Subject: Walk-behind vacuum lifting machine for glazing

We build site equipment for glaziers and sell it through dealers. They keep asking for a walk-behind, battery-driven machine that grips a pane by vacuum, carries it across the floor and sets it in its opening. We expect to sell 200 a year.

It must carry 500 kg close in, and 250 kg at full reach, at least 1.0 m ahead of the front wheels. Light panes go up until their centre is 2.8 m high. Panes stand on A-frames or lie flat on bearers 0.5 m high. The glazier must turn them between upright and landscape, face them sideways, and trim them 50 mm to either side. The smallest pane at full load is 1.7 x 1.1 m.

If half the vacuum system fails, the pane must stay up. Some sites quote EN 13155 and want a factor of two from the half that is left.

With everything fitted, the machine has to pass a 1,100 mm opening and stand in a hoist 2.8 m deep, so keep it under 1,400 kg. It should travel at 3 km/h and climb short 5% ramps with a pane on. Expect rain and grit. One charge should set a dozen panes. Our dealers stock 24 V equipment and ordinary IEC mains leads.

Dealers want to list it near EUR 24,000, which leaves us about EUR 11,000 to build it. They do the repairs, so wearing parts should be standard items.

We have a general engineering works: welding, machining, sheet metal, painting and an assembly hall. Regular suppliers do castings, forgings, gears, springs, plastic and rubber mouldings, heat treatment, plating, circuit boards and cable looms.

# The design

**What the pane does to the machine**

1. **Load cases.** A 500 kg pane close in sets the lift and the tipping case. 250 kg at full reach sets the sliding boom. A pane faced sideways twists the boom, and half the vacuum may be gone.

**Reaching out without falling over**

2. **A telescopic boom on a fixed column.** A fixed boom with the full reach would hold 500 kg 1.40 m ahead of the front axle, or 700 kg·m. Drawn in, the cups stand 0.75 m ahead: 376 kg·m. A 650 mm stroke adds the reach for lighter panes, at 250 × 1.40 = 350 kg·m. The pivot is 1,237 mm high and the boom swings from −25° to +55°.

3. **Steel counterweights at the rear.** Ten 40 mm plates weigh about 493 kg and sit 1.25 m behind the front axle, restoring 614 kg·m. A longer wheelbase would have to set the other 750 kg back by 0.82 m, and the hoist leaves only 0.34 m.

4. **Three wheels.** A single driven and steered rear wheel stays on an uneven slab and keeps roughly 400 kg on its tyre under a full pane. Four wheels would need a suspension. The price is less sideways stability, so two hand-set stabilisers with castors are added.

**Keeping hold of the glass**

5. **Six 400 mm cups in two circuits.** At the −60 kPa alarm and friction 0.5, one cup holds 0.126 m² × 60 kPa × 0.5 = 3.8 kN. The three on one circuit hold 11.3 kN, 2.3 times the pane's 4.9 kN. Four cups would leave two, and a factor of 1.5. Six cups of 290 mm would give 1.2 and eight 1.6, both short of two. Each circuit feeds a triangle of cups around the pane's centre; a left and right split would leave the pane hanging from one side.

6. **A frame of 60 mm square tube.** In rows 600 mm apart, the cups span 1,620 x 1,000 mm, which fits the smallest pane. Turned on end, the frame is 1,000 mm wide for the opening. The outer bars are clamped, so they come off.

**Lining the pane up**

7. **Side shift at the front axle.** A slide at the wrist would add mass two metres ahead of the pivot. Instead the chassis slides ±75 mm on its 50 mm axle.

8. **A four-bar tilt.** Flat glass needs the wrist 81° below the boom's line, and an upright pane with the boom right down needs it 25° above; I allow 130° of swing. A cylinder acting straight on the wrist would lose its lever near the ends. Rocker and link keep at least 70 mm, from 83° below the boom's line to 47° above.

9. **Side turn and rotation by hand.** Two powered turns would strain the cost. Sprung 20 mm plungers lock both every 30°. A pane gripped 100 mm off centre loads the rotation lock with 490 Nm / 0.094 m = 5.2 kN, or 17 MPa in shear. Once drawn, it would let that pane swing: a self-locking worm gear with a hand crank must turn it and hold the 490 Nm.

**Force needed, force given (160 bar)**

- **Lift, 63/35 cylinder:** the pane takes 4.9 kN × 2.07 m = 10.1 kNm, and boom and frame about 3.6 more. The cylinder gives 50 kN × 0.323 m = 16.1 kNm at its shortest lever.
- **Telescope, 50/28:** weight and pad friction stay under 10 kN; it pulls 21.5 kN.
- **Tilt, 70/35:** pane and frame take about 2.6 kNm; 46 kN × 0.07 m gives 3.2 kNm.
- **Side shift, 40/22:** the front tyres slip at 0.8 × 13 kN = 10.4 kN; it pulls 12.3 kN at 140 bar and pushes 12.6 kN at 100 bar. Port reliefs in the lever valve set both. At the pump's 180 bar it would push 22.6 kN and, with a wheel against a kerb, bend the shift arm and its gusset at about 410 MPa, past their yield near 345 MPa. At 12.6 kN they see about 230 MPa.
- **Drive:** a 5% ramp with 2% rolling drag takes 1.20 kN × 0.15 m = 180 Nm. The unit gives 135 Nm rated and 320 Nm peak.
- **Inner boom, 100 x 140 x 6 in S355:** about 5.9 kNm at the collar at full reach, over 101 cm³, is 58 MPa.
- **Front axle, 42CrMo4:** 172 MPa at its cross hole under the weight, with the chassis fully shifted. If the tyres slip sideways, a 30 mm wheel stub would see up to about 600 MPa, and the steel yields near 650 MPa. The stubs are therefore 35 mm, for 600 × (30/35)³ = 378 MPa, and run in 6207 bearings: to be tested. Their shoulders are drawn with a sharp corner: they need a fillet, and a fatigue sum that counts the notch.
- **Rotation bearings:** two 32008 taper rollers, set to spread their load centres.

**Oil, air and current**

10. **Hydraulics for the powered moves.** Electric spindles for 50 kN would cost more than cylinders fed by one 2.2 kW pack. Counterbalance valves hold lift, telescope and tilt if a hose bursts. A load limiter reads lift pressure, boom length and angle.

11. **Lines that survive the joints.** Oil hoses arch over the pivot to two steel pipes on the boom's left; the vacuum pipes run on its right. Coiled tubes follow the telescope, and a rotary union carries both circuits through the hollow rotation spindle. The motor leads run down the steering spindle's 22 mm bore, where they only twist.

12. **A stop never drops the pane.** Each vacuum circuit has its own pump, tank, fuse and latching valve, fed ahead of stop and key.

**Making 200 a year**

- Plates: laser-cut S235 and S355, folded where needed, MIG welded; the 40 mm counterweights and the tilt link's thick web are flame-cut. New shapes need no tooling.
- Booms and frame: sawn hollow section.
- Pivot holes and bearing seats in welded parts: reamed or bored after welding, which would pull them out of line.
- Pins: 42CrMo4, turned, hardened, ground and chromed, in bought wrapped bushes.
- Cup discs, 1,200 a year: sand-cast A356, turned on the face. Lips and treads: moulded NBR.
- Boom pads and pucks: acetal, machined and set to the measured tubes.
- Hood: 2 mm sheet, rolled and welded.
- Bought: cylinders, power pack, valves, drive unit, wheels, castors, bearings, seals, vacuum pumps, batteries, charger and controller.

**Assembly and service**

1. Weld, bore and paint the structures; press in the bushes.
2. Fit shift cylinder, arm, axle and wheels.
3. Raise the drive unit with its spindle into the steering housing; fit tiller hub and tiller.
4. Slide on the counterweights; fit the stabilisers.
5. Fit lift cylinder, power pack, batteries, vacuum sets and boxes.
6. Join the booms, set the pads, pin the boom to the column.
7. Add tilt linkage, wrist, cup frame and cups.
8. Lay the lines, bleed, set speeds, side-shift reliefs and load limiter, test, close the covers.

The hood comes off with four screws. A front wheel slides off after one end screw.

**Check against the brief**

- 500 kg close in, 250 kg at full reach: met on cylinder force. The tipping factor is estimated at 2.5 and is to be tested.
- Reach 1.0 m: met, 1.21 m ahead of the tyres.
- Centre at 2.8 m: met, 3.14 m with the pane upright.
- Panes on A-frames: met; with the boom right down and the pane's centre 0.63 m up, the tilt still runs from flat to 22° past upright.
- Flat glass at 0.5 m: met up to 250 kg, with the boom pointing down 9° at full reach. A heavier pane, held drawn in, would lie over the front wheels: to be tested. The limiter takes every pane as upright. A flat one hangs 0.46 m nearer, so 500 kg can go 0.34 m out before the limiter trips at 110%. Its centre is then 1.95 m from the pivot and 0.63 m ahead of the front axle: 315 kg·m, against 376 kg·m for an upright pane close in. Tilting it up from there trips the limiter.
- Turning: missed for a pane gripped off centre, which swings once the lock is drawn. The worm gear's ratio, strength and place round the hub are to be worked out. A pane gripped at its centre turns through 360°.
- Facing aside: met, ±90°.
- Trim 50 mm: met for stroke, ±75 mm. With the drive wheel straight, the chassis also yaws up to 2.9°; turning the wheel crosswise avoids this. To be tested.
- Smallest pane: met, 1,620 x 1,000 mm.
- Half the vacuum lost: to be tested. At the −60 kPa alarm the factor is 2.3. With the frame on end, one cup carries 1.8 kN of its 3.8 kN.
- Factor of two per circuit: not shown at 500 kg, as the 2.06 below rests on a guessed friction of 0.5. A circuit's triangle has its centre 100 mm off the pane's, so with the frame on end one cup carries 4.9 / 3 + 0.2 = 1.83 kN, and 3.77 / 1.83 = 2.06. Cups of 290 mm, in rows 700 mm apart, would give it only below about 260 kg. A pane gripped 100 mm off centre can load that cup with 2.03 kN, and 3.77 / 2.03 = 1.86: missed. Larger cups or a deeper alarm setting must mend this. Wet glass is to be pull-tested, and the rest of EN 13155 checked.
- 1,100 mm opening: met, 1,004 mm at worst, frame on end.
- 2.8 m hoist: met, 2.46 m.
- 1,400 kg: the target weight is 1,148 kg and the pieces add up to about 1,245 kg. To be weighed.
- 3 km/h: met, 3.5 km/h. The 5% ramp needs more than rated torque, so motor heating is to be tested.
- Dozen panes: 12 × (2 min at 130 A + 2 min at 60 A) = 76 Ah of 120 Ah. To be tested.
- 24 V and IEC lead: met, with two 12 V batteries in series and a C14 inlet on the charger.
- Rain and grit: rolling bearings and cylinder rods are sealed, plain bushes are not; to be tested. The hood's slot for the lift cylinder and the control box's door have no seals in the model yet, and need them.
- Standard wearing parts: met for bearings, bushes, seals and cylinders; pads and cup rubbers are our own. Will the dealers stock these?
- EUR 11,000: not costed; parts and hours must be priced before release. Hand turning, laser-cut plate and bought units serve it.

Weak spots to mend: fully raised with stabilisers stowed, it stands on an estimated 8° slope only. Each stabiliser's pin must be drawn and its arm turned over before use. A switch on each arm must keep the boom low until both are down, and must not be fooled by an arm that is swung out with its castor still up. The switch's place, and how low the boom must stay, are to be worked out.

The model that follows has neither the worm gear nor the stabiliser switches. Both hold up its release.

design.py (build123d, millimetres) builds the pieces and their assembly, and ends with product, the parts list, where each made piece names the folder of its shop programs. Its other words: bodies: what moves as one, the first standing still; joins: how the copies of a body hold; joints: a tree, each at 0 in the pose drawn; stops: copies that meet at the end of a range; loops: pins that close a linkage; rolls: how it runs on the floor; springs: their two ends; cables: drawn only; order: each copy with the way it comes from, and how far; show: about six seconds of the product at work; along: threaded on before the wire is fixed; carries: the load of its use; yearly: how many are made in a year; spec: the ratings, loads, sizes and flows of such a product; drives: what moves each axis; tools: tool points with their payload. Part 1 of 5:

FILE: design.py
"""Walk-behind vacuum glazing robot, 500 kg, six cups. x forward, y to the left, z up."""
import math
from collections import defaultdict

from build123d import *


def polar(radius, degrees, centre=(0, 0)):
    return centre[0] + radius * math.cos(math.radians(degrees)), centre[1] + radius * math.sin(math.radians(degrees))


def bearing_of(a, b):
    return math.degrees(math.atan2(b[1] - a[1], b[0] - a[0]))


def tan(degrees):
    return math.tan(math.radians(degrees))


def taper_bearing(bore, outside, width, cup, cone, corner, rollers, roller):
    """A taper roller bearing's sizes, followed by its rollers' lean, the cones' apex and the rollers' distance from it."""
    pitch_r = (bore + outside) / 4
    lean = RACE_ANGLE / (1 + roller / (2 * pitch_r))
    return bore, outside, width, cup, cone, corner, rollers, roller, lean, width - 0.53 * cone - pitch_r / tan(lean), pitch_r / math.sin(math.radians(lean))


LIFT, LIFT_MIN, LIFT_MAX = 22.5, -25, 55  # boom above the level
EXTENSION, TELE_STROKE = 240, 650
TILT, TILT_SWING = -18, 65  # pane's normal against the boom, and its swing each way
SHIFT, SHIFT_SWING = 60, 75  # front axle to the left of the middle, and its travel each way

# Fits and fasteners
PIN_PLAY = 0.04  # f7 pin in an H7 bore
SEAT_GRIP, CUP_GRIP, RING_GRIP = 0.016, 0.04, 0.018  # k6 journal in a bearing, a taper cup in its P7 seat, a ball bearing in its N7 seat
BUSH_GRIP, SLIP_PLAY, CONE_PLAY = 0.06, 0.08, 0.02  # a wrapped bush in an H7 bore; a hub that slides on; g6 journal in a ring that a nut or screw clamps
RACE_ANGLE, BORING_STOCK = 14, 0.8  # of the taper bearings; left on the diameter of a seat that is bored after welding
LEAD, RELIEF_L = 1, 2.5  # lead-in chamfer; undercut at the end of a thread
EDGE_BREAK = 0.3  # chamfer on the cut edges that a hand meets
CLEAR = {3: 3.4, 4: 4.5, 5: 5.5, 6: 6.6, 8: 9, 10: 11, 12: 13.5, 16: 17.5}
G14, G14_PITCH, G38 = 13.157, 1.337, 16.662  # ISO 228 G1/4 and G3/8
SHEET, SHEET_R = 2, 2
STOP_PIN, GROMMET_LIP = (16, 24), 2
WASHER_D, WASHER_T, SMALL_WASHER_D, SMALL_WASHER_T = 48, 7, 34, 5
PIN_THREAD_DEPTH = 25  # of M10; others in proportion

# Body
BELLY, FLOOR_T = 135, 8
FLOOR_TOP = BELLY + FLOOR_T
BODY_Y, WALL_T = 300, 6
INSIDE_Y = BODY_Y - WALL_T
FRONT_X, FRONT_T, FRONT_TOP, FRONT_FLANGE, FRONT_R = 1210, 8, 395, 66, 15
FRONT_RIB_X, FRONT_RIB_KNEE = 1180, 340
REAR_FOOT, REAR_LEAN, REAR_WALL_L = 535, 17, 480
CROWN, CROWN_R = (280, -1137), 1800  # the arc of the side plates and the hood
HOOD_LAP, SKIRT_H, HOOD_RISE, HOOD_Y = 24, 28, 68, 265
HOOD_REAR = 2.3  # degrees ahead of the crown
HOOD_SCREWS = [polar(CROWN_R + 12, 90 - a, CROWN) for a in (4, 29.4)]
HOOD_SLOT_X, HOOD_SLOT_W, HOOD_SLOT_LEAN = 640, 110, 8
PUMP_X, PUMP_Z, PUMP_PITCH = 626, 462, 82
CROSS_X, CROSS_H = 1090, 130
SHIFT_SLOT = (-42, 235, 200, 166)  # y, z, width, height
WALL_SCREWS = [(370, y) for y in (-60, 60)]  # up the rear wall and across it
SHELF_X, SHELF_L, SHELF_W, PACK_HOLES = 935, 110, 190, (50, 160)
BATTERY, BATTERY_AT = (330, 175, 220), (760, 196)
TRAY_T, TRAY_PLAY, STRAP_T, STRAP_W, STRAP_FOOT, STRAP_PITCH = 10, 2, 3, 40, 33, 374
FOAM, STRAP_GAP, LINER_T = (300, STRAP_W, 6), 4, 3  # the strip under each strap, what it is squeezed to, and the strip round the tray
TANK_AT, TANK_D, TANK_WALL, TANK_L, TANK_BASE, TANK_PITCH, TANK_PORT_R = (1025, 200), 114.3, 3, 220, (120, 170), 146, 32

# Spine and column
SPINE_Y, SPINE_T, STRIP_T = 58, 10, 8
SPINE_IN = SPINE_Y - SPINE_T
PIVOT, COLUMN_R = (130, 1237), 85
TAIL_X, DECK_Z, SOLE_Z, SOLE_END = -137, 538, 335, 90
COLUMN_BACK, COLUMN_FRONT, COLUMN_STRIP_L = (187, DECK_Z), (400, 550), 660
KEEL_X, KEEL_Z = 690, 280
PIVOT_PIN, PIVOT_BUSH, PIVOT_BOSS_D = 40, (44, 40), 70
LIFT_BASE = (635, 220)
BOX_SCREWS = [(190, 820), (290, 820), (130, 1010), (220, 1010)]
VALVE_SCREWS = [(172.5, 943), (242.5, 943)]
CABLE_PORT, CABLE_PORT_D = (240, 825), 70
BLOCK_UP, BLOCK_PITCH, HOSE_PORT, HOSE_PORT_D = 320, 50, (520, -12), 40  # up the column's back
WEIGHT_T, WEIGHT_PLATES, WEIGHT_BOTTOM = 40, 5, 185
WEIGHT_RODS, WEIGHT_ROD_D = [(-88, 444), (209, 444)], 30
WEIGHT_Y = SPINE_Y + WEIGHT_T * WEIGHT_PLATES
LEDGE_X, LEDGE_TOP = 455, WEIGHT_BOTTOM - 2  # the plates are slid on over it
CLIP_UP, CLIP_REACH, PENDANT_CABLE = 215, 14, 9  # up the column's front

# Nose, axle and front wheels
TYRE_D, TYRE_W, RIM_D, RIM_LIP, TREAD_BLOCKS = 380, 96, 203, 220, 32  # 15 x 4-8
AXLE, TRACK, AXLE_D, STUB_D = (1450, TYRE_D / 2), 744, 50, 35
NOSE_Y, NOSE_T, NOSE_X, NOSE_BOTTOM, BUMPER_TOP = 168, 10, 1528, 143, 235
TOW_SLOT = (100, 26, 193)  # width, height, z
AXLE_BUSH, AXLE_BOSS_D, AXLE_BOSS_IN, AXLE_BOSS_L = (55, 40), 76, 134, 50
COVER_TOP, COVER_KNEE, COVER_BROW, COVER_HEM, COVER_SIDE_HEM = 428, 1372, 327, 206, 236
COVER_FRONT = NOSE_X + STRIP_T + SHEET
COVER_SCREW_Y, COVER_SCREW_Z, COVER_SIDE_SCREW = 130, 218, (1250, 265)
SHIFT_X, SHIFT_ARM_T, SHIFT_ARM_Y, CROSS_BOLT_HOLE = 1150, 20, -45, 10.1
SLEEVE_D, SLEEVE_BORE, SLEEVE_L, SLEEVE_Y, GUSSET_X = AXLE_BOSS_D, AXLE_D + 0.1, 110, SHIFT_ARM_Y - SHIFT_ARM_T / 2, 1185
SHIFT_FEET = [(SHIFT_X + dx, y) for dx in (-38, 38) for y in (100, 270)]
HUB_D, HUB_BORE, HUB_L, STAR_T, WHEEL_PCD = 86, 63, 100, 12, 150
WHEEL_BEARING, WHEEL_SPACER = (35, 72, 17), (43, 3.5)  # 6207; tube and wall between the inner rings

# Stabilisers
LEG_PIVOT, LEG, LEG_WALL, LEG_L, LEG_NOSE = (1065, 348), 60, 4, 600, 26
CLEVIS_R, CLEVIS_T, LEG_PIN, LEG_LOCK, LEG_LOCK_R, LEG_STOP_D = 55, 10, 20, 12, 39, 12
CLEVIS_H, CLEVIS_BACK, CLEVIS_WEB = LEG + 1 + 2 * CLEVIS_T, (146, 90), (42, 50)  # the backing plate's length and height; the web's x and width
LEG_HOLES, LEG_SLEEVE_D, LEG_WELD = (LEG_PIN + 0.05, LEG_LOCK + 0.5), 30, 3
LEG_PIN_L, R_CLIP_D, R_CLIP_L, R_CLIP_DROP = 100, 4, 78, CLEVIS_H + 7
CASTOR_X, CASTOR_PAD, CASTOR_PAD_T, CASTOR_PLATE, CASTOR_HOLES, CASTOR_D, CASTOR_H, CASTOR_TRAIL = -546, (104, 96), 15, (100, 85), (80, 60), 100, 128, 38
CASTOR_W, CASTOR_T = 40, 4
LEG_Z = CASTOR_H + CASTOR_PAD_T + LEG / 2  # turned over, the castor stands on the floor

# Steering and tiller
STEER_X, DRIVE_D, DRIVE_W, DRIVE_TOP = -20, 300, 100, 318
STEER_PLATE_T, STEER_PLATE_R, STEER_EAR_R, DRIVE_HOLES, STEER_STOP_D = 15, 80, 100, 90, STOP_PIN[0]
STEER_STOP_R = STEER_PLATE_R + 10
# Taper roller bearings: bore, outside, width, cup, cone, corner, rollers and their diameter
STEER_BEARING = taper_bearing(45, 75, 20, 15.5, 20, 1, 24, 6.9)  # 32009
STEER_LOW, STEER_HIGH, HOUSING_D, HOUSING_SPIGOT, HOUSING_BORE, HOUSING_Z = 354, 528, 92, 86, 68, (334, 543)
STEER_BORE, STEER_SPIGOT, STEER_COLLAR, STEER_WAIST, STEER_SEAT, STEER_FILLET = 22, 48, 55, 44, 40, 0.9  # the spindle is hollow for the motor's leads
STEER_SPACER = (52, 3)  # tube and wall between the cones
STEER_MOUTH = (32, 14)  # diameter and depth of the flare in which the leads bend
STEER_THREAD, STEER_WASHER, STEER_NUT = (30, 1.5, 15), (48, 4), (45, 7)  # diameter, pitch, length; outside and thickness of washer and KM 6 nut
TILLER_HUB_D, TILLER_HUB_Z, KEY = 96, (545, 590), (12, 8, 32, 568)  # DIN 6885 A: width, height, length, z
KEY_FLOOR, KEYWAY_TOP, STEER_TOP = STEER_SEAT / 2 - 5, STEER_SEAT / 2 + 3.3, TILLER_HUB_Z[1] - 1 + STEER_THREAD[2]
TILLER_HINGE, KNEE, TILLER_FOOT, TILLER_LEAN = (-54, 685), (-126, 794), (-130, 855), 4  # behind the steering axis
TILLER_TUBE, TILLER_WALL, TILLER_CORNER, TILLER_L = (40, 50), 2.5, 3, 460
EAR_T, EAR_IN, KNEE_T, KNEE_R, SPACER_D, SPACER_WALL, HINGE_HOLE, GAS_HOLE = 10, 25, 6, 20, 14, 2.5, 12.05, 8.05
TILLER_WASHER = (13, 24, 2)
GAS_ARM, GAS_BEARING, GAS_TOP, GAS_EYE_GAP = 40, 240, (-128, 835), 6.5
GAS_FOOT = polar(GAS_ARM, GAS_BEARING, TILLER_HINGE)
SENSOR_R, SENSOR_BEARING, SENSOR_GAP, CAM_R, CAM_END = 34, 316, 2, 44, 308  # the knee's cam covers the sensor from 8 to 65 degrees of the tiller's swing
TILLER_SENSOR = polar(SENSOR_R, SENSOR_BEARING, TILLER_HINGE)
KNEE_OUT = TILLER_TUBE[1] / 2 - TILLER_WALL
TILLER_SWING = GAS_BEARING - bearing_of(TILLER_HINGE, KNEE) - math.degrees(math.asin((KNEE_R + SPACER_D / 2) / GAS_ARM))

# Boxes on the column
BOX_X, BOX_Y, BOX_Z, BOX_LIP = (80, 346), 220, (765, 1057), 18
DOOR_SCREWS = [(x, z) for x in (BOX_X[0] + 11, BOX_X[1] - 11) for z in (BOX_Z[0] + 20, sum(BOX_Z) / 2, BOX_Z[1] - 20)]
STOP_AT, STOP_PITCH = (295, -118), 44
DIALS, DIAL_HOLE = [(-105, 1000), (-170, 1000), (-138, 930)], 52  # two gauges and the battery meter
BUTTONS, BUTTON_HOLE = [(-105, 865), (-170, 865), (-138, 815)], 22  # key switch, alarm lamp and control fuse
BOARD, BOARD_T, BOARD_HOLES, BOARD_AT, STANDOFF_H = (130, 150), 1.6, (120, 140), (-137, 856), 10  # inside the front wall, at y and z
BOARD_PLUGS = {"circuit A": (-44, 26), "circuit B": (-44, -26), "supply": (-50, 0), "pendant": (-30, 0), "alarm": (-38, 62), "interlock": (-38, -62)}
CONTACTOR_AT, CONTACTOR_PITCH, BOX_GLAND, BOX_GLAND_D = (265, -180), 40, (108, -92), 35
CONDUIT_D, CONDUIT_AT = 25, (160, -160)
SPOOLS, LEVER_AT = [155 + 35 * k for k in range(4)], (165, 1023)
VALVE_X, VALVE_Y, VALVE_Z, PORT_ROWS, PORT_STEP, SUPPLY_X = (100, 290), 150, (890, 1000), (965, 920), 28, 120
VALVE_RAIL, SPOOL_CAP = (10, 4), 30
PORT_DEPTH, REGULATOR_L = 11, 24

# Outer boom: x along it and z above it, from the pivot
OUTER, INNER, BOOM_WALL, BOOM_CORNER, BOOM_Z = (120, 160), (100, 140), 6, 12, 195
OUTER_X, OUTER_MITRE, CAP_T = (-90, 1150), 32, 4  # cut back, so that the raised boom's tail stays a finger clear of the tiller
REEL_AT, REEL, REEL_PITCH, REEL_HOLE, WIRE_BAR_D = -30, (56, 56, 36), 72, 36, 8  # the boom's length sensor, down the cap from its middle
BOOM_UNDER, BOOM_TOP = BOOM_Z - OUTER[1] / 2, BOOM_Z + OUTER[1] / 2
CHEEK_T, PIN_D = 10, 30
CHEEK_OUT = OUTER[0] / 2 + CHEEK_T
TELE_BASE, LIFT_PIN, SLING_BAR, SLING_BAR_D, LUG_WINDOW = (130, 45), (435, -22), (440, 318), 30, (480, 100, 60)  # the window's x, length and height
COLLAR_X, COLLAR_H, COLLAR_BOLT, PAD_L, PAD_LIP, PAD_PLAY = (1130, 1210), 220, 85, 58, 25, 0.5
PAD_X, PAD_T = OUTER_X[1] + 1 + PAD_L / 2, (COLLAR_H - INNER[1]) / 2 - CHEEK_T - PAD_PLAY
PAD_W, PAD_GAP = OUTER[0] - PAD_PLAY, INNER[0] + 2 * PAD_PLAY
PAD_BOLT_Z, PAD_SCREW_PITCH = COLLAR_H / 2 - CHEEK_T - COLLAR_BOLT, 34
PIPE_D, PIPE_WALL, PIPE_X, PIPE_Y, PIPE_Z, PIPE_PITCH, PIPE_CLAMPS = 12, 1.5, (105, 1205), 85, 208, 38, (135, PAD_X)

# Inner boom and tilt linkage, drawn in
INNER_X, INNER_MITRE = (-42, 1280), 24  # the capped mouth leans back, clear of the rockers
PUCK_X, PUCK_D, PUCK_SPIGOT, PUCK_GRIP, PUCK_OFFSETS, SHIM_T = -16, 35, 25, 0.06, (23, 35), 1  # in pairs, clear of the tube's weld bead
PUCK_T = (OUTER[0] - INNER[0]) / 2 - BOOM_WALL - PAD_PLAY - SHIM_T
NOSE_PLATE_T, TELE_PIN, TILT_BASE, ROCKER_PIN, TILT_PIN, TAIL_HOLE = 12, (1146, TELE_BASE[1]), (746, 365), (1369, 112), (1613, 67), (680, 365)
NOSE_OUT = INNER[0] / 2 + NOSE_PLATE_T
NOSE_WEB = (1400, 10, 200)  # x, z, length
ROCKER_L, LINK_L, LINK_BOW, LINK_DEPTH, CRANK_L, CRANK_BEARING = 272, 372, 85, 56, 100, 73
LINK_T, LINK_IN, LINK_PIN, LINK_BUSH, LINK_WEB_DEPTH, LINK_WEB_END = 15, 12.5, 25, 28, 52, 0.17  # the web stops this share of the bow short of each pin
ROCKER_IN = LINK_IN + LINK_T + 1
BOSS_D, BOSS_L, BUSH = 56, INNER[0] - 2, (34, 30)
CRANK = polar(CRANK_L, CRANK_BEARING)
LINK_END = polar(CRANK_L, CRANK_BEARING + TILT, TILT_PIN)
DIAGONAL = math.dist(ROCKER_PIN, LINK_END)
ROCKER_BEARING = bearing_of(ROCKER_PIN, LINK_END) + math.degrees(math.acos((ROCKER_L ** 2 + DIAGONAL ** 2 - LINK_L ** 2) / (2 * ROCKER_L * DIAGONAL)))
KNUCKLE = polar(ROCKER_L, ROCKER_BEARING, ROCKER_PIN)

# Cylinders: bore, rod, stroke, closed length, gland to the rod's pin, width of the base's eye, of the rod's eye, the rod's pin
LIFT_RAM = (63, 35, 570, 818, 76, 2 * SPINE_IN - 2, OUTER[0] - 2, PIN_D)
TELE_RAM = (50, 28, TELE_STROKE, TELE_PIN[0] - TELE_BASE[0], 68, OUTER[0] - 2, BOSS_L, PIN_D)
TILT_RAM = (70, 35, 250, 502, 62, BOSS_L, 2 * LINK_IN - 2, LINK_PIN)
RAM_WALL, RAM_NECK, RAM_BASE, RAM_PISTON, RAM_VALVE_X, RAM_VALVE_H, ROD_THREAD = 6, 32, 18, 50, 110, 26, (24, 22)

# Wrist and cup frame: x along the pane's normal, from the tilt pin; z from the axis of rotation
WRIST_RISE, KINGPIN_X, KING_BLOCK, KING_BUSH_L = 12, 150, (112, 182), 20
YOKE_IN, YOKE_T, YOKE_R, YOKE_FLARE, THRUST_T = 36, 15, 46, 85, 1.5
SECTOR_T, SECTOR_R, SECTOR_LOCK_R, SECTOR_STOP_R, SECTOR_STOP_D, SECTOR_Z = 10, 92, 72, 106, STOP_PIN[0], -35.5
DISC_X, DISC_T, DISC_D, DISC_GAP, INDEX_R, INDEX_HOLES = 322, 15, 240, 4, 94, 12
LOCK_THREAD, LOCK_FLATS, LOCK_BORE, LOCK_FLOOR, LOCK_L, INDEX_HOLE = (32, 1.5), 36, 20.1, 42, 47, 21  # spring locks
PLUNGER_D, PLUNGER_OUT, PLUNGER_L, PLUNGER_TRAVEL, PLUNGER_GUIDE, PLUNGER_STEM, KNOB_THREAD = 20, 13, 37, 14, 12, 10, (8, 1.25, 13)
LOCK_SPRING, LOCK_SPRING_FREE, SPRING_SEAT = (16, 1.4), 41, PLUNGER_L - PLUNGER_OUT - YOKE_T  # outside and wire
CENTRE_X, CENTRE_T, CENTRE_W = DISC_X + DISC_T + DISC_GAP, 12, 380
FRAME_X, TUBE, TUBE_WALL, TUBE_CORNER = CENTRE_X + CENTRE_T, 60, 3, 6
TURN_BEARING, SEAL_D = taper_bearing(40, 68, 19, 14.5, 19, 1, 22, 6.6), 50  # 32008
TURN_REAR, TURN_FRONT, SPINDLE_BORE, SPINDLE_END, SPINDLE_HEAD = 356, 406, 22.5, 418, (62, 8)
UNION_THREAD, SHIELD_T = (24, 1.5, 20), 0.3  # diameter, pitch, depth
ROTOR_D, ROTOR_FLAT, UNION_HEAD, UNION_HEAD_X, DOG_R, DOG = 19, 7.5, (40, 20), 420, 56, (8, 60)  # the rotor's head, and the shoulder screw that turns it
SPINDLE_THREAD, SPINDLE_RELIEF = (40, 1.5, 13), (37.6, 3)  # diameter, pitch, length; diameter, width
TURN_HUB_D, TURN_FLANGE, TURN_PCD, TURN_HUB_END = 86, (168, 13), 140, 404
TURN_SCREWS = [polar(TURN_PCD / 2, 15 + 60 * k) for k in range(6)]
BAR_Y, BAR_L, RAIL_Z, RUNGS_Y, CUP_Z, BAR_HOLES, BAR_HOLE_D = 610, 990, 168, (160, 440), 300, (230, 370), 11
CLAMP_PLATE, CLAMP_HOLES, CLAMP_T = (92, 86), (69, 64), 8
RAIL_END, STUB_FOOT = BAR_Y - TUBE / 2 - CLAMP_T, RAIL_Z + TUBE / 2
MANIFOLD_AT, MANIFOLD_PITCH, HOSE_HOLE, CENTRE_HOSE_HOLES = (110, -85), 64, 20, [(-60, 118), (60, -118)]
CUP_D, CUP_H, CUP_DISC_R, CUP_FACE, CUP_WEB, CUP_PORT_R, CUP_PORT_Z, CUP_SEAT_R = 400, 46, 188, 37, 9, 54, 16, 171
CUP_RING_R, CUP_CRADLE, CUP_RIB_Y, CUP_RIB_T, CUP_DRAFT = 76, 26, 33, 5, 1.5
CUP_STEM, CUP_STEM_L, CUP_STEM_HEAD, CUP_SPRING = 16, 50, (24, 11), (24.5, 4)  # ISO 7379; spring's outside and wire
CUP_SPRING_FREE, GUIDE_D, GUIDE_BORE, GUIDE_FLOOR = 59, 30, 25, 2  # the sleeve that guides spring and screw head
TREAD_T, TREAD_H, TREAD_RIB, TREAD_RINGS, TREAD_GAPS = 1.5, 3, 5, range(12, 168, 14), (8, 5)  # ribs under the glass; number and width of the channels across them
CUP_THREAD, CUP_HOLES = (12, 25), (CUP_STEM + 0.25, GUIDE_D + 0.2)

UP = (Align.CENTER, Align.CENTER, Align.MIN)
DOWN = (Align.CENTER, Align.CENTER, Align.MAX)


# Outlines


def contour(*nodes):
    """The face inside a string drawn anticlockwise round corners (x, y) and discs (x, y, r); a negative r is a hollow."""
    nodes = [(n[:2], n[2] if len(n) > 2 else 0) for n in nodes]
    runs = [bearing_of(a, b) - math.degrees(math.acos((ra - rb) / math.dist(a, b))) for (a, ra), (b, rb) in zip(nodes, nodes[1:] + nodes[:1])]
    edges = []
    for k, (centre, r) in enumerate(nodes):
        come, go, (after, r_after) = runs[k - 1], runs[k], nodes[(k + 1) % len(nodes)]
        if r:
            sweep = (go - come) % 360 if r > 0 else -((come - go) % 360)
            edges.append(Edge.make_three_point_arc(*(polar(r, come + f * sweep, centre) for f in (0, 0.5, 1))))
        edges.append(Edge.make_line(polar(r, go, centre), polar(r_after, go, after)))
    return Face(Wire(edges))


def folded(points, t=SHEET, r=SHEET_R):
    """The section of a sheet t thick whose middle runs through points, bent at the inner radius r."""
    heads = [bearing_of(a, b) for a, b in zip(points, points[1:])]
    right, left = [], []
    for corner, come, go in zip(points[1:], heads, heads[1:]):
        turn = (go - come + 180) % 360 - 180
        centre = polar((r + t / 2) / math.cos(math.radians(turn / 2)), come + turn / 2 + math.copysign(90, turn), corner)
        right.append((*centre, r + t if turn > 0 else -r))
        left.append((*centre, -r if turn > 0 else r + t))
    first, last = ([polar(t / 2, head + side, p) for side in (-90, 90)] for p, head in ((points[0], heads[0]), (points[-1], heads[-1])))
    return contour(first[0], *right, *last, *left[::-1], first[1])


def box_section(w, h, wall, corner):
    with BuildSketch() as section:
        RectangleRounded(w, h, corner)
        RectangleRounded(w - 2 * wall, h - 2 * wall, corner - wall, mode=Mode.SUBTRACT)
    return section.sketch


def rear_edge(z, ahead=0):
    """The point at height z on the body's leaning rear edge."""
    return REAR_FOOT + ahead - (z - BELLY) * tan(REAR_LEAN), z


def on_crown(rise, x):
    """The point at x on the arc that lies rise outside the side plates' visible edge."""
    return x, CROWN[1] + math.sqrt((CROWN_R + rise) ** 2 - (x - CROWN[0]) ** 2)


def column_edge(foot, side):
    """The bearing of the column's back (side 1) or front (side -1) from its foot."""
    return bearing_of(foot, PIVOT) + side * math.degrees(math.asin(COLUMN_R / math.dist(foot, PIVOT)))


def aim(point, way, x_dir=None):
    """The place at point whose z runs along way."""
    return Location(Plane(origin=point, x_dir=x_dir or ((0, 1, 0) if abs(way[0]) > 0.9 else (1, 0, 0)), z_dir=way))


def at(point, y=0, bearing=0):
    """The place of a point of the side view, y to the left, with x turned up by bearing."""
    return Pos(point[0], y, point[1]) * Rot(0, -bearing, 0)


def mirrored(values):
    return [side * v for v in values for side in (-1, 1)]


# Chassis


def make_floor():
    start = rear_edge(BELLY, WALL_T)[0]
    with BuildPart() as floor:
        with BuildSketch(Plane.XY.offset(BELLY)):
            with Locations((start, 0)):
                Rectangle(FRONT_X - FRONT_T - start, 2 * INSIDE_Y, align=(Align.MIN, Align.CENTER))
            with Locations(*SHIFT_FEET):
                Circle(CLEAR[10] / 2, mode=Mode.SUBTRACT)
            with Locations(*[(TANK_AT[0], y) for y in mirrored([TANK_AT[1]])]), GridLocations(0, TANK_PITCH, 1, 2):
                Circle(8 / 2, mode=Mode.SUBTRACT)
            with Locations((KEEL_X + 100, 0)):
                Circle(10, mode=Mode.SUBTRACT)  # drain between the keels
        extrude(amount=FLOOR_T)
    return floor.part


def make_side_plate():
    with BuildPart() as plate:
        with BuildSketch(Plane.XZ):
            add(contour((LEDGE_X, BELLY), (FRONT_X, BELLY), (FRONT_X, 800), rear_edge(800), rear_edge(LEDGE_TOP), (LEDGE_X, LEDGE_TOP)))
            with Locations(CROWN):
                Circle(CROWN_R + HOOD_LAP, mode=Mode.INTERSECT)
            with Locations((PUMP_X, PUMP_Z)), GridLocations(PUMP_PITCH, 0, 2, 1):
                Circle(CLEAR[8] / 2, mode=Mode.SUBTRACT)
            with Locations(*HOOD_SCREWS):
                Circle(6 / 2, mode=Mode.SUBTRACT)
        extrude(amount=WALL_T / 2, both=True)
    return plate.part


def make_rear_wall():
    with BuildPart() as wall:  # x runs up its slope, z is outward
        with BuildSketch():
            Rectangle(REAR_WALL_L, INSIDE_Y - SPINE_Y, align=(Align.MIN, Align.CENTER))
            with Locations(*WALL_SCREWS):
                Circle(6 / 2, mode=Mode.SUBTRACT)
        extrude(amount=-WALL_T)
    return wall.part


def make_weight_ledge():
    with BuildPart() as ledge:
        with BuildSketch(Plane.XY.offset(LEDGE_TOP)):
            with Locations((LEDGE_X, 0)):
                Rectangle(rear_edge(LEDGE_TOP)[0] - LEDGE_X, INSIDE_Y - SPINE_Y, align=(Align.MIN, Align.CENTER))
        extrude(amount=-STRIP_T)
    return ledge.part


def make_cross_wall():
    with BuildPart() as wall:
        with BuildSketch(Plane.YZ.offset(CROSS_X)):
            with Locations((0, FLOOR_TOP)):
                Rectangle(2 * INSIDE_Y, CROSS_H, align=(Align.CENTER, Align.MIN))
        extrude(amount=STRIP_T)
    return wall.part


def make_front_wall():
    middle, top = FRONT_X - FRONT_T / 2, FRONT_TOP - FRONT_T / 2
    with BuildPart() as wall:
        with BuildSketch(Plane.XZ):
            add(folded([(middle, BELLY), (middle, top), (FRONT_X - FRONT_FLANGE, top)], FRONT_T, FRONT_R))
        extrude(amount=INSIDE_Y, both=True)
        with BuildSketch(Plane.YZ.offset(FRONT_X)):
            with Locations(SHIFT_SLOT[:2]):
                RectangleRounded(*SHIFT_SLOT[2:], 6)
        extrude(amount=-FRONT_T, mode=Mode.SUBTRACT)
    return wall.part


def make_front_rib():
    """It backs a nose cheek, and leads the axle's moment into the floor and the wall's flange."""
    wall, top, nose = FRONT_X - FRONT_T, FRONT_TOP - FRONT_T, FRONT_X - FRONT_FLANGE + 6
    with BuildPart() as rib:
        with BuildSketch(Plane.XZ):
            add(contour((FRONT_RIB_X, FLOOR_TOP), (wall, FLOOR_TOP), (wall, top - FRONT_R), (wall - FRONT_R, top), (nose, top), (nose, top - 12), (FRONT_RIB_X, FRONT_RIB_KNEE)))
        extrude(amount=NOSE_T / 2, both=True)
    return rib.part


def make_spine_plate():
    """Tail, column and keel in one plate."""
    with BuildPart() as plate:
        with BuildSketch(Plane.XZ):
            add(contour((TAIL_X, SOLE_Z), (SOLE_END, SOLE_Z - 100, -100), (350, FLOOR_TOP + 60, 60), (CROSS_X, FLOOR_TOP), (CROSS_X, KEEL_Z),
                        (KEEL_X + 20, KEEL_Z + 50, -50), COLUMN_FRONT, (*PIVOT, COLUMN_R), COLUMN_BACK, (TAIL_X, DECK_Z)))
            with Locations(PIVOT):
                Circle(PIVOT_BOSS_D / 2 + 0.2, mode=Mode.SUBTRACT)
            with Locations(LIFT_BASE):
                Circle(PIN_D / 2, mode=Mode.SUBTRACT)
            with Locations(*WEIGHT_RODS):
                Circle(WEIGHT_ROD_D / 2 + 0.25, mode=Mode.SUBTRACT)
            with Locations(*BOX_SCREWS, *VALVE_SCREWS):
                Circle(8 / 2, mode=Mode.SUBTRACT)
            with Locations(CABLE_PORT):
                Circle(CABLE_PORT_D / 2, mode=Mode.SUBTRACT)
        extrude(amount=SPINE_T / 2, both=True)
    return plate.part


def make_deck():
    with BuildPart() as deck:
        with BuildSketch(Plane.XY.offset(DECK_Z)):
            with Locations((TAIL_X, 0)):
                Rectangle(COLUMN_BACK[0] - TAIL_X, 2 * SPINE_IN, align=(Align.MIN, Align.CENTER))
            with Locations((STEER_X, 0)):
                Circle(HOUSING_SPIGOT / 2 + 0.2, mode=Mode.SUBTRACT)
        extrude(amount=-STRIP_T)
    return deck.part


def make_sole():
    with BuildPart() as sole:
        with BuildSketch(Plane.XY.offset(SOLE_Z)):
            with Locations((TAIL_X, 0)):
                Rectangle(SOLE_END - TAIL_X, 2 * SPINE_IN, align=(Align.MIN, Align.CENTER))
            with Locations((STEER_X, 0)):
                Circle(HOUSING_SPIGOT / 2 + 0.2, mode=Mode.SUBTRACT)
            with Locations((STEER_X + STEER_STOP_R, 0)):
                Circle(STEER_STOP_D / 2 + 0.2, mode=Mode.SUBTRACT)
        extrude(amount=STRIP_T)
    return sole.part


def make_tail_plate():
    with BuildPart() as plate:
        with BuildSketch(Plane.YZ.offset(TAIL_X)):
            with Locations((0, (DECK_Z + SOLE_Z) / 2)):
                Rectangle(2 * SPINE_IN, DECK_Z - SOLE_Z - 2 * STRIP_T)
        extrude(amount=STRIP_T)
    return plate.part


def make_column_back():
    with BuildPart() as strip:  # x runs up the column, z is outward
        with BuildSketch():
            Rectangle(COLUMN_STRIP_L, 2 * SPINE_IN, align=(Align.MIN, Align.CENTER))
            with Locations((BLOCK_UP, 0)), GridLocations(BLOCK_PITCH, 0, 2, 1):
                Circle(8 / 2, mode=Mode.SUBTRACT)
            with Locations(HOSE_PORT):
                Circle(HOSE_PORT_D / 2, mode=Mode.SUBTRACT)  # for the vacuum lines
        extrude(amount=-STRIP_T)
    return strip.part


def make_column_front():
    with BuildPart() as strip:
        with BuildSketch():
            Rectangle(COLUMN_STRIP_L, 2 * SPINE_IN, align=(Align.MIN, Align.CENTER))
            with Locations((CLIP_UP, 0)):
                Circle(6 / 2, mode=Mode.SUBTRACT)  # for the pendant's cable clip
        extrude(amount=STRIP_T)
    return strip.part


def boss(outside, bore, length):
    """A length of thick tube, reamed for its bushes."""
    with BuildPart() as tube:
        Cylinder(outside / 2, length, align=UP)
        Cylinder(bore / 2, length, align=UP, mode=Mode.SUBTRACT)
        chamfer(tube.edges().filter_by(GeomType.CIRCLE).group_by(SortBy.RADIUS)[0], LEAD / 2)
    return tube.part


def make_pivot_boss():
    return boss(PIVOT_BOSS_D, PIVOT_BUSH[0], OUTER[0] - 1)


def make_axle_boss():
    return boss(AXLE_BOSS_D, AXLE_BUSH[0], AXLE_BOSS_L)


def make_link_boss():
    return boss(BOSS_D, BUSH[0], BOSS_L)


def bearing_bore(seat, shoulder, start, end, low, high, grip=CUP_GRIP):
    """The inner half section from end back to start: two seats, and a shoulder between low and high."""
    r = (seat - grip) / 2
    return [(r + LEAD, end), (r, end - LEAD), (r, high), (shoulder / 2, high), (shoulder / 2, low), (r, low), (r, start + LEAD), (r + LEAD, start)]


def make_steering_housing():
    r, spigot, (low, high), width = HOUSING_D / 2, HOUSING_SPIGOT / 2, HOUSING_Z, STEER_BEARING[2]
    under, over = SOLE_Z + STRIP_T, DECK_Z - STRIP_T
    with BuildPart() as housing:
        with BuildSketch(Plane.XZ):
            Polygon((spigot, low), (spigot, under), (r, under), (r, over), (spigot, over), (spigot, high),
                    *bearing_bore(STEER_BEARING[1], HOUSING_BORE, low, high, STEER_LOW + width, STEER_HIGH - width), align=None)
        revolve(axis=Axis.Z)
    return housing.part


def make_nose_cheek():
    top = FRONT_TOP - FRONT_R - FRONT_T
    with BuildPart() as cheek:
        with BuildSketch(Plane.XZ):
            add(contour((FRONT_X, NOSE_BOTTOM), (NOSE_X, NOSE_BOTTOM), (NOSE_X, BUMPER_TOP), (FRONT_X + 40, top), (FRONT_X, top)))
            with Locations(AXLE):
                Circle(AXLE_BOSS_D / 2 + 0.2, mode=Mode.SUBTRACT)
            with Locations(COVER_SIDE_SCREW):
                Circle(6 / 2, mode=Mode.SUBTRACT)
        extrude(amount=NOSE_T / 2, both=True)
    return cheek.part


def make_bumper():
    with BuildPart() as plate:
        with BuildSketch(Plane.YZ.offset(NOSE_X)):
            with Locations((0, NOSE_BOTTOM)):
                Rectangle(2 * NOSE_Y, BUMPER_TOP - NOSE_BOTTOM, align=(Align.CENTER, Align.MIN))
            with Locations((0, TOW_SLOT[2])):
                RectangleRounded(*TOW_SLOT[:2], 4, mode=Mode.SUBTRACT)
            with Locations((0, COVER_SCREW_Z)), GridLocations(2 * COVER_SCREW_Y, 0, 2, 1):
                Circle(6 / 2, mode=Mode.SUBTRACT)
        extrude(amount=STRIP_T)
    return plate.part


def make_pack_shelf():
    with BuildPart() as shelf:
        with BuildSketch():
            RectangleRounded(SHELF_L, SHELF_W, 6)
            with GridLocations(*PACK_HOLES, 2, 2):
                Circle(8 / 2, mode=Mode.SUBTRACT)
        extrude(amount=STRIP_T)
    return shelf.part


def make_battery_tray():
    with BuildPart() as tray:
        with BuildSketch():
            RectangleRounded(STRAP_PITCH + 26, 2 * (INSIDE_Y - BATTERY_AT[1]), 8)
            RectangleRounded(BATTERY[0] + 2 * TRAY_PLAY, BATTERY[1] + 2 * TRAY_PLAY, 3, mode=Mode.SUBTRACT)
            with GridLocations(STRAP_PITCH, 0, 2, 1):
                Circle(6 / 2, mode=Mode.SUBTRACT)
        extrude(amount=TRAY_T)
    return tray.part


def make_battery_strap():
    leg, foot, top = BATTERY[0] / 2 + TRAY_PLAY + STRAP_T / 2, TRAY_T + STRAP_T / 2, BATTERY[2] + STRAP_GAP + STRAP_T / 2
    with BuildPart() as strap:
        with BuildSketch(Plane.XZ):
            add(folded([(-leg - STRAP_FOOT, foot), (-leg, foot), (-leg, top), (leg, top), (leg, foot), (leg + STRAP_FOOT, foot)], STRAP_T, STRAP_T))
        extrude(amount=STRAP_W / 2, both=True)
        with GridLocations(STRAP_PITCH, 0, 2, 1):
            Hole(CLEAR[6] / 2)
    return strap.part


def make_weight_plate():
    with BuildPart() as plate:
        with BuildSketch(Plane.XZ):
            add(contour((TAIL_X, SOLE_Z), (SOLE_END, SOLE_Z - 130, -130), (295, WEIGHT_BOTTOM), rear_edge(WEIGHT_BOTTOM, -4), rear_edge(DECK_Z, -4), (TAIL_X, DECK_Z)))
            with Locations(*WEIGHT_RODS):
                Circle(WEIGHT_ROD_D / 2 + 0.25, mode=Mode.SUBTRACT)
        extrude(amount=WEIGHT_T / 2, both=True)
    return plate.part


# Hood and axle cover

HOOD_TOP_R = CROWN_R + HOOD_RISE


def make_hood_top():
    front = math.degrees(math.asin((FRONT_X - CROWN[0]) / HOOD_TOP_R))
    with BuildPart() as top:
        with BuildSketch(Plane.XZ):
            with Locations(CROWN):
                Circle(HOOD_TOP_R)
                Circle(HOOD_TOP_R - SHEET, mode=Mode.SUBTRACT)
            Polygon(CROWN, *(polar(2 * CROWN_R, 90 - a, CROWN) for a in (front, HOOD_REAR)), align=None, mode=Mode.INTERSECT)
        extrude(amount=HOOD_Y, both=True)
        with BuildSketch(Plane((CROWN[0], 0, CROWN[1]), (1, 0, 0), (0, 0, 1)).rotated((0, HOOD_SLOT_LEAN, 0)).offset(CROWN_R - 100)):
            SlotCenterPoint((-150, 0), (HOOD_SLOT_X - CROWN[0] - HOOD_TOP_R * math.sin(math.radians(HOOD_SLOT_LEAN)), 0), HOOD_SLOT_W)  # for the lift cylinder
        extrude(amount=300, mode=Mode.SUBTRACT)
    return top.part


def make_hood_skirt():
    with BuildPart() as skirt:
        with BuildSketch(Plane.XZ):
            with Locations(CROWN):
                Circle(CROWN_R + SKIRT_H)
                Circle(CROWN_R, mode=Mode.SUBTRACT)
            Polygon(CROWN, (FRONT_X, 0), (FRONT_X, 900), polar(2100, 90 - HOOD_REAR, CROWN), align=None, mode=Mode.INTERSECT)
            with Locations(*HOOD_SCREWS):
                Circle(CLEAR[6] / 2, mode=Mode.SUBTRACT)
        extrude(amount=SHEET / 2, both=True)
    return skirt.part


def make_hood_shoulder_left():
    """The bevel between top and skirt: a curved strip, rolled about a slanted axis."""
    def point(y, rise, degrees):
        x, z = polar(CROWN_R + rise, 90 - degrees, CROWN)
        return Vector(x, y, z)

    edges = [(HOOD_Y + 0.1, HOOD_RISE - SHEET + 0.1), (BODY_Y, SKIRT_H + 0.05)]
    fronts = [math.degrees(math.asin((FRONT_X - 1 - CROWN[0]) / (CROWN_R + rise))) for _, rise in edges]
    middle = (HOOD_REAR + sum(fronts) / 2) / 2
    upper, lower = (point(*edge, middle) for edge in edges)
    across, along = (lower - upper).normalized(), Vector(*polar(1, -middle)).rotate(Axis.X, 90)
    seat = Plane((upper + lower) / 2, along, along.cross(across))
    radius = round((CROWN_R + (edges[0][1] + edges[1][1]) / 2) / across.Y - 10)
    arcs = [[tuple(seat.to_local_coords(point(*edge, a)))[:2] for a in (HOOD_REAR, middle, front)] for edge, front in zip(edges, fronts)]
    with BuildPart() as shoulder:
        with BuildSketch(Plane(seat.origin - seat.z_dir * radius, along, -across)):
            Circle(radius + SHEET)
            Circle(radius, mode=Mode.SUBTRACT)
        extrude(amount=150, both=True)
        with BuildSketch(seat):
            with BuildLine():
                for arc in arcs:
                    ThreePointArc(*arc)
                for end in (0, 2):
                    Line(arcs[0][end], arcs[1][end])
            make_face()
        extrude(amount=100, both=True, mode=Mode.INTERSECT)
        inside = next(face for face in shoulder.faces().filter_by(GeomType.CYLINDER) if abs(face.radius - radius) < 0.01)
        thicken(inside, -SHEET, mode=Mode.REPLACE)  # edges square to the sheet
    return shoulder.part


def make_hood_shoulder_right():
    return mirror(make_hood_shoulder_left(), Plane.XZ)


def make_hood_front():
    low, knee, top = (on_crown(rise, FRONT_X)[1] for rise in (-6, SKIRT_H, HOOD_RISE))
    wide = BODY_Y + SHEET
    with BuildPart() as front:
        with BuildSketch(Plane.YZ.offset(FRONT_X)):
            add(contour((-wide, low), (wide, low), (wide, knee), (HOOD_Y, top), (-HOOD_Y, top), (-wide, knee)))
        extrude(amount=SHEET)
    return front.part


COVER_LINE = [(FRONT_X + SHEET + 1, COVER_TOP - 1), (COVER_KNEE, COVER_TOP - 1), (COVER_FRONT - 1, COVER_BROW), (COVER_FRONT - 1, COVER_HEM)]


def make_cover_top():
    with BuildPart() as cover:
        with BuildSketch(Plane.XZ):
            add(folded(COVER_LINE))
        extrude(amount=NOSE_Y, both=True)
        with BuildSketch(Plane.YZ.offset(COVER_FRONT)):
            with Locations((0, COVER_SCREW_Z)), GridLocations(2 * COVER_SCREW_Y, 0, 2, 1):
                Circle(CLEAR[6] / 2)
        extrude(amount=-SHEET, mode=Mode.SUBTRACT)
    return cover.part


def make_cover_side():
    with BuildPart() as side:
        with BuildSketch(Plane.XZ):
            add(contour((COVER_LINE[0][0], COVER_SIDE_HEM), (NOSE_X - 28, COVER_SIDE_HEM), (NOSE_X - 10, COVER_HEM), *COVER_LINE[::-1]))
            with Locations(COVER_SIDE_SCREW):
                Circle(CLEAR[6] / 2, mode=Mode.SUBTRACT)
        extrude(amount=SHEET / 2, both=True)
    return side.part


# Boxes on the column


def make_control_wrap():
    (rear, front), back, face = (BOX_X[0] + 1, BOX_X[1] - 1), -SPINE_Y - 1, -BOX_Y + SHEET + 1
    with BuildPart() as wrap:
        with BuildSketch(Plane.XY.offset(BOX_Z[0] + SHEET)):
            add(folded([(rear + BOX_LIP, face), (rear, face), (rear, back), (front, back), (front, face), (front - BOX_LIP, face)]))
        extrude(amount=BOX_Z[1] - BOX_Z[0] - 2 * SHEET)
        with BuildSketch(Plane.XZ.offset(SPINE_Y)):
            with Locations(*BOX_SCREWS, *VALVE_SCREWS):
                Circle(CLEAR[8] / 2)
            with Locations(CABLE_PORT):
                Circle(CABLE_PORT_D / 2)
        extrude(amount=SHEET, mode=Mode.SUBTRACT)
        with BuildSketch(Plane.XZ.offset(BOX_Y - SHEET)):
            with Locations(*DOOR_SCREWS):
                Circle(5.4 / 2)  # M4 clinch nuts
        extrude(amount=-SHEET, mode=Mode.SUBTRACT)
        with BuildSketch(Plane.YZ.offset(BOX_X[0])):
            with Locations(*DIALS):
                Circle(DIAL_HOLE / 2 + 0.15)
            with Locations(*BUTTONS):
                Circle(BUTTON_HOLE / 2 + 0.15)
        extrude(amount=SHEET, mode=Mode.SUBTRACT)
        with BuildSketch(Plane.YZ.offset(BOX_X[1])):
            with Locations(BOARD_AT), GridLocations(*BOARD_HOLES, 2, 2):
                Circle(4.2 / 2)  # flush clinch standoffs
        extrude(amount=-SHEET, mode=Mode.SUBTRACT)
    return wrap.part


def box_plan():
    with BuildSketch() as plan:
        with Locations((sum(BOX_X) / 2, -(BOX_Y + SPINE_Y) / 2)):
            RectangleRounded(BOX_X[1] - BOX_X[0], BOX_Y - SPINE_Y, SHEET + SHEET_R)
    return plan.sketch


def make_control_roof():
    with BuildPart() as roof:
        with BuildSketch(Plane.XY.offset(BOX_Z[1])):
            add(box_plan())
            with Locations(STOP_AT):
                Circle(9, mode=Mode.SUBTRACT)
                with GridLocations(0, STOP_PITCH, 1, 2):
                    Circle(CLEAR[4] / 2, mode=Mode.SUBTRACT)
        extrude(amount=-SHEET)
    return roof.part


def make_control_base():
    with BuildPart() as base:
        with BuildSketch(Plane.XY.offset(BOX_Z[0])):
            add(box_plan())
            with Locations(CONTACTOR_AT), GridLocations(0, CONTACTOR_PITCH, 1, 2):
                Circle(CLEAR[4] / 2, mode=Mode.SUBTRACT)
            with Locations(BOX_GLAND, CONDUIT_AT):
                Circle(BOX_GLAND_D / 2, mode=Mode.SUBTRACT)
        extrude(amount=SHEET)
    return base.part


def make_control_door():
    with BuildPart() as door:
        with BuildSketch(Plane.XZ.offset(BOX_Y)):
            with Locations((sum(BOX_X) / 2, sum(BOX_Z) / 2)):
                RectangleRounded(BOX_X[1] - BOX_X[0] - 4, BOX_Z[1] - BOX_Z[0] - 2 * SHEET - 1, 2)
            with Locations(*DOOR_SCREWS):
                Circle(CLEAR[4] / 2, mode=Mode.SUBTRACT)
        extrude(amount=-SHEET)
    return door.part


def make_valve_wrap():
    rear, front, back = BOX_X[0] + 1, BOX_X[1] - 1, SPINE_Y + 1
    with BuildPart() as wrap:
        with BuildSketch(Plane.XY.offset(BOX_Z[0])):
            add(folded([(rear, BOX_Y), (rear, back), (front, back), (front, BOX_Y)]))
        extrude(amount=BOX_Z[1] - BOX_Z[0] - SHEET)
        with BuildSketch(Plane.XZ.offset(-SPINE_Y)):
            with Locations(*BOX_SCREWS, *VALVE_SCREWS):
                Circle(CLEAR[8] / 2)
        extrude(amount=-SHEET, mode=Mode.SUBTRACT)
    return wrap.part


def make_valve_roof():
    with BuildPart() as roof:
        with BuildSketch(Plane.XY.offset(BOX_Z[1])):
            add(mirror(box_plan(), Plane.XZ, mode=Mode.PRIVATE))
            with Locations(*[(x, LEVER_AT[0]) for x in SPOOLS]):
                SlotOverall(40, 11, rotation=90, mode=Mode.SUBTRACT)
        extrude(amount=SHEET, dir=(0, 0, -1))
    return roof.part


def make_valve_rail():
    with BuildPart() as rail:
        with BuildSketch(Plane.XY.offset(BOX_Z[0])):
            with Locations((sum(BOX_X) / 2, BOX_Y)):
                Rectangle(BOX_X[1] - BOX_X[0] - 2 * SHEET, VALVE_RAIL[0], align=(Align.CENTER, Align.MAX))
        extrude(amount=VALVE_RAIL[1])
    return rail.part


def make_vacuum_board():
    with BuildPart() as board:
        with BuildSketch():
            Rectangle(*BOARD)
            with GridLocations(*BOARD_HOLES, 2, 2):
                Circle(3.2 / 2, mode=Mode.SUBTRACT)
        extrude(amount=BOARD_T)
    return board.part


# Vacuum tanks


def tube(outside, wall, length):
    with BuildPart() as piece:
        with BuildSketch():
            Circle(outside / 2)
            Circle(outside / 2 - wall, mode=Mode.SUBTRACT)
        extrude(amount=length)
    return piece.part


def make_tank_shell():
    return tube(TANK_D, TANK_WALL, TANK_L)


def make_tank_base():
    with BuildPart() as base:
        with BuildSketch():
            RectangleRounded(*TANK_BASE, 20)
            with GridLocations(0, TANK_PITCH, 1, 2):
                Circle(CLEAR[8] / 2, mode=Mode.SUBTRACT)
        extrude(amount=WALL_T)
    return base.part


def make_tank_lid():
    with BuildPart() as lid:
        with BuildSketch():
            Circle(62)
            with PolarLocations(TANK_PORT_R, 3):
                Circle(G14 / 2, mode=Mode.SUBTRACT)
        extrude(amount=STRIP_T)
    return lid.part


# Pins and their end washers


def pin(d, length, thread=10, play=PIN_PLAY):
    """A pivot pin, tapped at both ends, about its middle."""
    with BuildPart() as piece:
        Cylinder((d - play) / 2, length)
        chamfer(piece.edges().filter_by(GeomType.CIRCLE), LEAD)
        with Locations(aim((0, 0, length / 2), (0, 0, 1)), aim((0, 0, -length / 2), (0, 0, -1))):
            Cylinder(thread / 2, PIN_THREAD_DEPTH * thread / 10, align=DOWN, mode=Mode.SUBTRACT)
    return piece.part


def make_pivot_pin():
    return pin(PIVOT_PIN, 2 * CHEEK_OUT)


def make_boom_pin():
    return pin(PIN_D, 2 * CHEEK_OUT)


def make_nose_pin():
    return pin(PIN_D, 2 * NOSE_OUT)


def make_keel_pin():
    return pin(PIN_D, 2 * SPINE_Y)


def make_kingpin():
    return pin(PIN_D, 2 * (YOKE_IN + YOKE_T))


def make_link_pin():
    return pin(LINK_PIN, 2 * (ROCKER_IN + LINK_T), 6)


def make_weight_rod():
    return pin(WEIGHT_ROD_D, 2 * WEIGHT_Y - 6, play=0)  # short, so that the washers clamp the stack


def end_washer(d, t, screw):
    with BuildPart() as washer:
        Cylinder(d / 2, t, align=UP)
        with Locations((0, 0, t)):
            CounterSinkHole(CLEAR[screw] / 2, 1.12 * screw, counter_sink_angle=90)  # ISO 10642
        chamfer(washer.edges().filter_by(GeomType.CIRCLE).group_by(SortBy.RADIUS)[-1].sort_by(Axis.Z)[-1], LEAD)
    return washer.part

def make_end_washer():
    return end_washer(WASHER_D, WASHER_T, 10)


def make_link_washer():
    return end_washer(SMALL_WASHER_D, SMALL_WASHER_T, 6)


# Front axle


def make_axle():
    shoulder, end, r, stub = (TRACK - HUB_L) / 2, (TRACK + HUB_L) / 2 - 0.5, (AXLE_D - PIN_PLAY) / 2, (STUB_D - CONE_PLAY) / 2
    half = [(r, shoulder - LEAD), (r - LEAD, shoulder), (stub, shoulder), (stub, end - LEAD), (stub - LEAD, end), (5, end), (5, end - PIN_THREAD_DEPTH), (0, end - PIN_THREAD_DEPTH)]
    with BuildPart() as axle:
        with BuildSketch(Plane.XZ):
            Polygon(*half, *[(x, -z) for x, z in half[::-1]], align=None)
        revolve(axis=Axis.Z)
        with Locations(aim((0, 0, SLEEVE_Y + SLEEVE_L / 2), (0, 1, 0))):
            Cylinder(CROSS_BOLT_HOLE / 2, 2 * AXLE_D, mode=Mode.SUBTRACT)
    return axle.part


def make_shift_sleeve():
    with BuildPart() as sleeve:
        add(boss(SLEEVE_D, SLEEVE_BORE, SLEEVE_L))
        with Locations(aim((0, 0, SLEEVE_L / 2), (0, 1, 0))):
            Cylinder(CROSS_BOLT_HOLE / 2, 2 * SLEEVE_D, mode=Mode.SUBTRACT)
    return sleeve.part


def make_shift_arm():
    with BuildPart() as arm:
        with BuildSketch(Plane.XZ):
            add(contour((SHIFT_X - AXLE[0], 0, 28), (0, -28), (0, 28)))
            Circle(SLEEVE_D / 2, mode=Mode.SUBTRACT)
            with Locations((SHIFT_X - AXLE[0], 0)):
                Circle(CLEAR[16] / 2, mode=Mode.SUBTRACT)
        extrude(amount=SHIFT_ARM_T / 2, both=True)
    return arm.part


def make_shift_gusset():
    root, tip, arm = -SLEEVE_D / 2, GUSSET_X - AXLE[0], SHIFT_ARM_T / 2
    with BuildPart() as gusset:
        with BuildSketch():
            add(contour((tip, arm), (root, arm), (root, SLEEVE_L - arm - 5), (tip, arm + 6)))
        extrude(amount=NOSE_T / 2, both=True)
    return gusset.part


def make_wheel_hub():
    r, end, (_, seat, width) = HUB_D / 2, HUB_L / 2, WHEEL_BEARING
    with BuildPart() as hub:
        with BuildSketch(Plane.XZ):
            Polygon((r - LEAD, -end), (r, LEAD - end), (r, end - LEAD), (r - LEAD, end), *bearing_bore(seat, HUB_BORE, -end, end, width - end, end - width, RING_GRIP), align=None)
        revolve(axis=Axis.Z)
    return hub.part


def make_wheel_spacer():
    return tube(*WHEEL_SPACER, HUB_L - 2 * WHEEL_BEARING[2])


def make_hub_star():
    with BuildPart() as star:
        with BuildSketch():
            add(contour(*[node for k in range(5) for node in ((*polar(WHEEL_PCD / 2, 72 * k), 17), (*polar(91, 72 * k + 36), -34))]))
            Circle(HUB_D / 2 + 0.2, mode=Mode.SUBTRACT)
            with PolarLocations(WHEEL_PCD / 2, 5):
                Circle(12 / 2, mode=Mode.SUBTRACT)
        extrude(amount=STAR_T / 2, both=True)
    return star.part


# Stabilisers: from the hinge pin, stowed toward -x. The arm is turned over on its pin to bring the castor down.


def make_leg():
    with BuildPart() as leg:
        with BuildSketch(Plane.YZ.offset(LEG_NOSE)):
            add(box_section(LEG, LEG, LEG_WALL, 2 * LEG_WALL))
        extrude(amount=-LEG_L - LEG_NOSE)
        with Locations(aim((0, 0, LEG / 2), (0, 0, 1)), aim((0, 0, -LEG / 2), (0, 0, -1))):
            CounterSinkHole(LEG_SLEEVE_D / 2 + 0.1, LEG_SLEEVE_D / 2 + LEG_WELD, counter_sink_angle=90)  # the sleeve's welds are dressed flush
        with Locations((-LEG_LOCK_R, 0)):
            Hole(LEG_HOLES[1] / 2)
    return leg.part


def make_leg_sleeve():
    return tube(LEG_SLEEVE_D, (LEG_SLEEVE_D - LEG_HOLES[0]) / 2, LEG)


def make_clevis_plate():
    wall = BODY_Y + WALL_T - LEG_PIVOT[1]
    with BuildPart() as plate:
        with BuildSketch():
            add(contour((-60, wall), (60, wall), (26, CLEVIS_R - 26, 26), (-10, 7, CLEVIS_R - 7)))
            Circle(LEG_HOLES[0] / 2, mode=Mode.SUBTRACT)
            with Locations((-LEG_LOCK_R, 0), (0, LEG_LOCK_R)):
                Circle(LEG_HOLES[1] / 2, mode=Mode.SUBTRACT)
        extrude(amount=CLEVIS_T / 2, both=True)
    return plate.part


def make_clevis_back():
    with BuildPart() as plate:
        with BuildSketch():
            Rectangle(*CLEVIS_BACK)
        extrude(amount=WALL_T)
    return plate.part


def make_clevis_web():
    with BuildPart() as web:
        with BuildSketch(Plane.YZ.offset(CLEVIS_WEB[0])):
            Rectangle(CLEVIS_WEB[1], CLEVIS_H - 2 * CLEVIS_T)
        extrude(amount=STRIP_T)
    return web.part


def make_leg_stop():
    with BuildPart() as stop:
        Cylinder(LEG_STOP_D / 2, CLEVIS_H - 2 * CLEVIS_T)
    return stop.part


def make_stop_pin():
    with BuildPart() as stop:
        Cylinder(STOP_PIN[0] / 2, STOP_PIN[1], align=UP)
    return stop.part


def make_castor_pad():
    with BuildPart() as pad:
        with BuildSketch():
            RectangleRounded(*CASTOR_PAD, 8)
            with GridLocations(*CASTOR_HOLES, 2, 2):
                Circle(8 / 2, mode=Mode.SUBTRACT)
        extrude(amount=CASTOR_PAD_T)
    return pad.part


# Steering and tiller: x from the steering axis


def make_steering_plate():
    with BuildPart() as plate:
        with BuildSketch(Plane.XY.offset(DRIVE_TOP)):
            Circle(STEER_EAR_R)
            with Locations((-STEER_STOP_D / 2, 0)):
                Rectangle(2 * STEER_EAR_R, 2 * STEER_EAR_R, align=(Align.MIN, Align.CENTER), mode=Mode.SUBTRACT)  # its shoulders meet the stop pin
            Circle(STEER_PLATE_R)
            Circle(STEER_SPIGOT / 2 + 0.2, mode=Mode.SUBTRACT)
        extrude(amount=STEER_PLATE_T)
        with Locations((0, 0, DRIVE_TOP + STEER_PLATE_T)), GridLocations(DRIVE_HOLES, DRIVE_HOLES, 2, 2):
            CounterSinkHole(CLEAR[10] / 2, 11.2, counter_sink_angle=90)
    return plate.part


def steering_spindle_outline():
    """The outer half section from the foot up: a tight journal for the lower cone, a waist, and sliding fits for the upper cone and the hub."""
    (bore, _, width), (d, pitch, _) = STEER_BEARING[:3], STEER_THREAD
    foot, plate, shoulder, top = DRIVE_TOP + 6, DRIVE_TOP + STEER_PLATE_T, STEER_LOW - SHIELD_T, TILLER_HUB_Z[1] - 1
    spigot, collar, journal, waist, upper, seat, relief = (size / 2 for size in (STEER_SPIGOT, STEER_COLLAR, bore + SEAT_GRIP, STEER_WAIST, bore - CONE_PLAY, STEER_SEAT - SLIP_PLAY, d - 1.6 * pitch))
    return [(spigot, foot), (spigot, plate), (collar, plate), (collar, shoulder), (journal, shoulder), (journal, STEER_LOW + width + 2), (waist, STEER_LOW + width + 6),
            (waist, STEER_HIGH - width - 8), (upper, STEER_HIGH - width - 4), (upper, STEER_HIGH - 3 * LEAD), (upper - LEAD, STEER_HIGH - 2 * LEAD), (seat, STEER_HIGH - 2 * LEAD),
            (seat, top - LEAD), (seat - LEAD, top), (relief, top), (relief, top + RELIEF_L), (d / 2, top + RELIEF_L), (d / 2, STEER_TOP - LEAD), (d / 2 - LEAD, STEER_TOP)]


def make_steering_spindle():
    outline, bore = steering_spindle_outline(), STEER_BORE / 2
    foot = outline[0][1]
    with BuildPart() as spindle:  # M30 x 1.5 for the lock nut
        with BuildSketch(Plane.XZ):
            Polygon(*outline, (bore + LEAD, STEER_TOP), (bore, STEER_TOP - LEAD), (bore, foot + STEER_MOUTH[1]), (STEER_MOUTH[0] / 2, foot), align=None)
            fillet(vertices().sort_by_distance((*outline[4], 0))[0], STEER_FILLET)
        revolve(axis=Axis.Z)
        with BuildSketch(Plane.YZ.offset(KEY_FLOOR)):
            with Locations((0, KEY[3])):
                SlotOverall(KEY[2], KEY[0], rotation=90)
        extrude(amount=6, mode=Mode.SUBTRACT)
    return spindle.part


def make_steering_spacer():
    """Its ground length sets the bearings' play, so that the nut can be pulled tight."""
    return tube(*STEER_SPACER, STEER_HIGH - STEER_LOW - 2 * STEER_BEARING[2])


def make_steering_washer():
    return make_ring(STEER_THREAD[0] + 0.5, *STEER_WASHER)


def make_tiller_hub():
    bore, neck, r, (low, top) = STEER_SEAT / 2, STEER_COLLAR / 2, TILLER_HUB_D / 2, TILLER_HUB_Z
    with BuildPart() as hub:
        with BuildSketch(Plane.XZ):
            Polygon((bore, STEER_HIGH), (neck - LEAD, STEER_HIGH), (neck, STEER_HIGH + LEAD), (neck, low), (r, low), (r, low + 10), (r - 4, top), (bore, top), align=None)
        revolve(axis=Axis.Z)
        with BuildSketch(Plane.XY.offset(STEER_HIGH)):
            Rectangle(KEYWAY_TOP, KEY[0], align=(Align.MIN, Align.CENTER))
        extrude(amount=top - STEER_HIGH, mode=Mode.SUBTRACT)
    return hub.part
